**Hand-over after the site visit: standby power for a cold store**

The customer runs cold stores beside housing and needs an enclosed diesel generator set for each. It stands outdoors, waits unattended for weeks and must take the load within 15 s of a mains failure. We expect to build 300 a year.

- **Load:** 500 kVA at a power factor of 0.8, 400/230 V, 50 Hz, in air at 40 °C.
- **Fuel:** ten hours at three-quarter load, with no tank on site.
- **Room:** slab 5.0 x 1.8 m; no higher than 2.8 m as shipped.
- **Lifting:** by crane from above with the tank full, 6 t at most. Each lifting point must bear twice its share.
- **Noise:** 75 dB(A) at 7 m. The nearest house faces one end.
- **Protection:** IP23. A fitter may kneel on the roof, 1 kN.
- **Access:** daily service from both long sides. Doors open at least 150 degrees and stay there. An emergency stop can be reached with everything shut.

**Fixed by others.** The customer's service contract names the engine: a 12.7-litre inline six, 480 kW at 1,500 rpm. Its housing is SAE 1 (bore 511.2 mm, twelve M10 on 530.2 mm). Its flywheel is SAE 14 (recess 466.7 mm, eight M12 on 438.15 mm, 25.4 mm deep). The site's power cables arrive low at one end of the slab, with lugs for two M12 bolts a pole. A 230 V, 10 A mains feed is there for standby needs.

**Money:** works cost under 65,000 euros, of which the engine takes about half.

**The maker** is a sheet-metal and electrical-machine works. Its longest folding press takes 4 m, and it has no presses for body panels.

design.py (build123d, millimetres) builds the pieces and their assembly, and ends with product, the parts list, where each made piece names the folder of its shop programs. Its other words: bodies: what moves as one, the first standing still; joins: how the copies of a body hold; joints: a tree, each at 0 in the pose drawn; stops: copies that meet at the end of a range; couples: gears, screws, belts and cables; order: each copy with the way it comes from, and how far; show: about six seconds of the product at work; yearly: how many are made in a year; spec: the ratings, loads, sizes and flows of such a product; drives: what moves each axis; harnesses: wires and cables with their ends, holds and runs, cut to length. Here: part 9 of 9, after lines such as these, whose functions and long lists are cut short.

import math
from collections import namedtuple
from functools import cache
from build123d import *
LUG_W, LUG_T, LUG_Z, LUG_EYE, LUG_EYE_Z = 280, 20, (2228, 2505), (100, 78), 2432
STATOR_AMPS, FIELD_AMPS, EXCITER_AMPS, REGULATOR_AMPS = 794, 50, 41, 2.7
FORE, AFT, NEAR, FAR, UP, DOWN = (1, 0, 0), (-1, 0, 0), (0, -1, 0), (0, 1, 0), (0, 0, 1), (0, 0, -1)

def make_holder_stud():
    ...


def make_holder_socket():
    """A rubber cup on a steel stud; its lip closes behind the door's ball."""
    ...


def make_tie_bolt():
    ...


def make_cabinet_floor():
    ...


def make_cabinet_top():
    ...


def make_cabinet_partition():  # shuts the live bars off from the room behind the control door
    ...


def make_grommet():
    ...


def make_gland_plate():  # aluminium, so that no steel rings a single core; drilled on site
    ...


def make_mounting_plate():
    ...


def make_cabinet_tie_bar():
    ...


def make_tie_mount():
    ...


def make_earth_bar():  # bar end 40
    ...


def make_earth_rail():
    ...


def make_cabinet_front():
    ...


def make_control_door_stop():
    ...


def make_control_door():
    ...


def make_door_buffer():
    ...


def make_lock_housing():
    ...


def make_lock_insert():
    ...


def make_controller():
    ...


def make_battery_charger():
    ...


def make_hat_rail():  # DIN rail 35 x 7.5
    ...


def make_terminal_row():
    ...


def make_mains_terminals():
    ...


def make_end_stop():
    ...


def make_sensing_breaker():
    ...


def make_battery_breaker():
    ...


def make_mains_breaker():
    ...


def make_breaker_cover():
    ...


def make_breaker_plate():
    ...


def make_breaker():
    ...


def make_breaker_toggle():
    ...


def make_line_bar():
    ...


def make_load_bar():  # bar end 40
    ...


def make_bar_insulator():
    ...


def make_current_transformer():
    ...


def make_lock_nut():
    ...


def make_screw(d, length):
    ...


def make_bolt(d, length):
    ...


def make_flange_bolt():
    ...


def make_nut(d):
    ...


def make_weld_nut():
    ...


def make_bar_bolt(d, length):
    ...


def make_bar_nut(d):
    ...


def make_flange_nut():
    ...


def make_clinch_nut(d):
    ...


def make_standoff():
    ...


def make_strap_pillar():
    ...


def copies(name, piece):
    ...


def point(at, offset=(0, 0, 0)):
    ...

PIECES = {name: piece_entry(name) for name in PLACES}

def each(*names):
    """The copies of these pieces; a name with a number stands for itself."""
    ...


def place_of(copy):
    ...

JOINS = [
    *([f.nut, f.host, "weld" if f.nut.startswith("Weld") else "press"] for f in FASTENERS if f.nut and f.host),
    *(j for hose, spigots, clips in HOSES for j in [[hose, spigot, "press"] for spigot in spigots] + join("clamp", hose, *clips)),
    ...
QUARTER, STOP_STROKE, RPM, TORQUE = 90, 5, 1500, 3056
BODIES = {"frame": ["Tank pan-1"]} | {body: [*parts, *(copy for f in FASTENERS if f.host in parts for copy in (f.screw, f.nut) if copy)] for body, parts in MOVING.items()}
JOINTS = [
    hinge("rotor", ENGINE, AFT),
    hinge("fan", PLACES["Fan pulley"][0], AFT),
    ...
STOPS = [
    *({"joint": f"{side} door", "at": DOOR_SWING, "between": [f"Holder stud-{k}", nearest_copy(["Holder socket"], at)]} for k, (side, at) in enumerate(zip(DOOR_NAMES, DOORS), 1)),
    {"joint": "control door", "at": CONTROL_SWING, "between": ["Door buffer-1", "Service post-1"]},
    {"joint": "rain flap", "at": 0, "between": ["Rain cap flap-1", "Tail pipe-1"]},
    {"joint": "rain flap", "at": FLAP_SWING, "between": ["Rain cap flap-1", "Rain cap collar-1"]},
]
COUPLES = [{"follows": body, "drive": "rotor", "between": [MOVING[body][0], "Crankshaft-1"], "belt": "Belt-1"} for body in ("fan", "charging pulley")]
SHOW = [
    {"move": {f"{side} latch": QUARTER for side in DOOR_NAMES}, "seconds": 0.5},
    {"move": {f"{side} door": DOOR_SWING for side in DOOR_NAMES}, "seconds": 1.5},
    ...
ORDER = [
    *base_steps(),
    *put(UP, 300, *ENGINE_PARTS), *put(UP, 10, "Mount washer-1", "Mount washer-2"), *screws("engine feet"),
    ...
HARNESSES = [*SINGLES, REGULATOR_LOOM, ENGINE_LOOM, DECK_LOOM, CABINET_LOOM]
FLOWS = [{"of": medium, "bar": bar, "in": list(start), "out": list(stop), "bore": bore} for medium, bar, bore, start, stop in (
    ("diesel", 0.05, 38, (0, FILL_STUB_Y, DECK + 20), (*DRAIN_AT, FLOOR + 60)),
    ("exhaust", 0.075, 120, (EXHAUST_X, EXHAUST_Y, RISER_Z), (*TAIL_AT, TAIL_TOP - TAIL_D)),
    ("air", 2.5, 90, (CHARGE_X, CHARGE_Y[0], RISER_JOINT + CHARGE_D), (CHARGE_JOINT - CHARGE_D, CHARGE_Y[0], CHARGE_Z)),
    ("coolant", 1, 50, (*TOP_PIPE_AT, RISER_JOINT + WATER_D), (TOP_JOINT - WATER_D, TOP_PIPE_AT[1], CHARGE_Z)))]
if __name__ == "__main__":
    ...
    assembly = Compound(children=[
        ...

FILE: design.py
        *copies("Cabinet floor", make_cabinet_floor()),  # Cabinet floor
        *copies("Cabinet top", make_cabinet_top()),  # Cabinet top
        *copies("Cabinet partition", make_cabinet_partition()),  # Cabinet partition
        *copies("Grommet", make_grommet()),  # Grommet
        *copies("Gland plate", make_gland_plate()),  # Gland plate
        *copies("Cabinet tie bar", make_cabinet_tie_bar()),  # Cabinet tie bar
        *copies("Mounting plate", make_mounting_plate()),  # Mounting plate
        *copies("Earth rail", make_earth_rail()),  # Earth rail
        *copies("Earth bar", make_earth_bar()),  # Earth bar
        *copies("Tie mount", make_tie_mount()),  # Tie mount
        *copies("Cabinet front", make_cabinet_front()),  # Cabinet front
        *copies("Control door stop", make_control_door_stop()),  # Control door stop
        *copies("Control door", make_control_door()),  # Control door
        *copies("Door buffer", make_door_buffer()),  # Door buffer
        *copies("Lock housing", make_lock_housing()),  # Lock housing
        *copies("Lock insert", make_lock_insert()),  # Lock insert
        *copies("Lock nut", make_lock_nut()),  # Lock nut
        *copies("Controller", make_controller()),  # Controller
        *copies("Battery charger", make_battery_charger()),  # Battery charger
        *copies("Hat rail", make_hat_rail()),  # Hat rail
        *copies("End stop", make_end_stop()),  # End stop
        *copies("Sensing breaker", make_sensing_breaker()),  # Sensing breaker
        *copies("Battery breaker", make_battery_breaker()),  # Battery breaker
        *copies("Mains breaker", make_mains_breaker()),  # Mains breaker
        *copies("Mains terminals", make_mains_terminals()),  # Mains terminals
        *copies("Terminal row", make_terminal_row()),  # Terminal row
        *copies("Breaker cover", make_breaker_cover()),  # Breaker cover
        *copies("Breaker plate", make_breaker_plate()),  # Breaker plate
        *copies("Breaker", make_breaker()),  # Breaker
        *copies("Breaker toggle", make_breaker_toggle()),  # Breaker toggle
        *copies("Line bar", make_line_bar()),  # Line bar
        *copies("Load bar", make_load_bar()),  # Load bar
        *copies("Bar insulator", make_bar_insulator()),  # Bar insulator
        *copies("Current transformer", make_current_transformer()),  # Current transformer
        *copies("Flange nut M6", make_flange_nut()),  # Flange nut M6
        *copies("Nut M16", make_nut(16)),  # Nut M16
        *copies("Bolt M16x30", make_bolt(16, 30)),  # Bolt M16x30
        *copies("Weld nut M16", make_weld_nut()),  # Weld nut M16
        *copies("Bolt M10x16", make_bolt(10, 16)),  # Bolt M10x16
        *copies("Screw M16x45", make_screw(16, 45)),  # Screw M16x45
        *copies("Screw M8x16", make_screw(8, 16)),  # Screw M8x16
        *copies("Clinch nut M8", make_clinch_nut(8)),  # Clinch nut M8
        *copies("Screw M6x12", make_screw(6, 12)),  # Screw M6x12
        *copies("Clinch nut M6", make_clinch_nut(6)),  # Clinch nut M6
        *copies("Screw M5x12", make_screw(5, 12)),  # Screw M5x12
        *copies("Clinch nut M5", make_clinch_nut(5)),  # Clinch nut M5
        *copies("Screw M6x16", make_screw(6, 16)),  # Screw M6x16
        *copies("Flange bolt M6x12", make_flange_bolt()),  # Flange bolt M6x12
        *copies("Holder stud", make_holder_stud()),  # Holder stud
        *copies("Holder socket", make_holder_socket()),  # Holder socket
        *copies("Strap pillar", make_strap_pillar()),  # Strap pillar
        *copies("Bolt M8x16", make_bolt(8, 16)),  # Bolt M8x16
        *copies("Bolt M16x65", make_bolt(16, 65)),  # Bolt M16x65
        *copies("Bolt M16x35", make_bolt(16, 35)),  # Bolt M16x35
        *copies("Bolt M8x20", make_bolt(8, 20)),  # Bolt M8x20
        *copies("Bolt M8x35", make_bolt(8, 35)),  # Bolt M8x35
        *copies("Bolt M12x25", make_bolt(12, 25)),  # Bolt M12x25
        *copies("Tie bolt", make_tie_bolt()),  # Tie bolt
        *copies("Exhaust bolt M10x25", make_bolt(10, 25)),  # Exhaust bolt M10x25
        *copies("Exhaust bolt M8x16", make_bolt(8, 16)),  # Exhaust bolt M8x16
        *copies("Bolt M10x25", make_bolt(10, 25)),  # Bolt M10x25
        *copies("Bolt M10x35", make_bolt(10, 35)),  # Bolt M10x35
        *copies("Bolt M12x35", make_bolt(12, 35)),  # Bolt M12x35
        *copies("Bolt M8x70", make_bolt(8, 70)),  # Bolt M8x70
        *copies("Bar bolt M8x25", make_bar_bolt(8, 25)),  # Bar bolt M8x25
        *copies("Bar bolt M8x35", make_bar_bolt(8, 35)),  # Bar bolt M8x35
        *copies("Bar nut M8", make_bar_nut(8)),  # Bar nut M8
        *copies("Bar bolt M10x30", make_bar_bolt(10, 30)),  # Bar bolt M10x30
        *copies("Bar nut M10", make_bar_nut(10)),  # Bar nut M10
        *copies("Standoff", make_standoff()),  # Standoff
        *copies("Screw M4x6", make_screw(4, 6)),  # Screw M4x6
        *copies("Bar bolt M12x25", make_bar_bolt(12, 25)),  # Bar bolt M12x25
        *copies("Bar bolt M10x25", make_bar_bolt(10, 25)),  # Bar bolt M10x25
        *copies("Bolt M6x40", make_bolt(6, 40)),  # Bolt M6x40
    ])

product = {
    "name": "Enclosed diesel generator set 550 kVA",
    "yearly": 300,
    "pieces": PIECES,
    "bodies": BODIES,
    "joins": JOINS,
    "joints": JOINTS,
    "stops": STOPS,
    "couples": COUPLES,
    "drives": [{"joint": "rotor", "by": ["Engine-1", "Crankshaft-1"], "rated": TORQUE, "peak": TORQUE, "speed": 6 * RPM, "brake": False}],
    "harnesses": HARNESSES,
    "order": ORDER,
    "show": SHOW,
    "spec": {
        "size": [4495, 1600, 2500],
        "grams": 3900000,
        "volts": 400, "amps": STATOR_AMPS, "hz": 50, "ka": 6.5, "watts_lost": 24000, "cooling": "forced air", "ip": "IP23",
        "loads": [{"on": lug, "newtons": 31000, "way": list(UP), "at": point(place_of(lug), (0, -LUG_T / 2, LUG_EYE[1] / 2))} for lug in each("Lifting lug")],  # twice the rear pair's share of the heaviest fuelled set
        "flows": FLOWS,
        "mates": [["Adapter-1", "SAE adaptor 1"], ["Coupling disc-1", "SAE disc 14"], ["Load bar-1", "bar end 40"], ["Earth bar-1", "bar end 40"], ["Gland panel-1", "gland hole M32"],
                  ["Stop pocket-1", "22 mm hole"], ["Hat rail-1", "DIN rail"], ["Battery-1", "battery post +"]],
    },
}
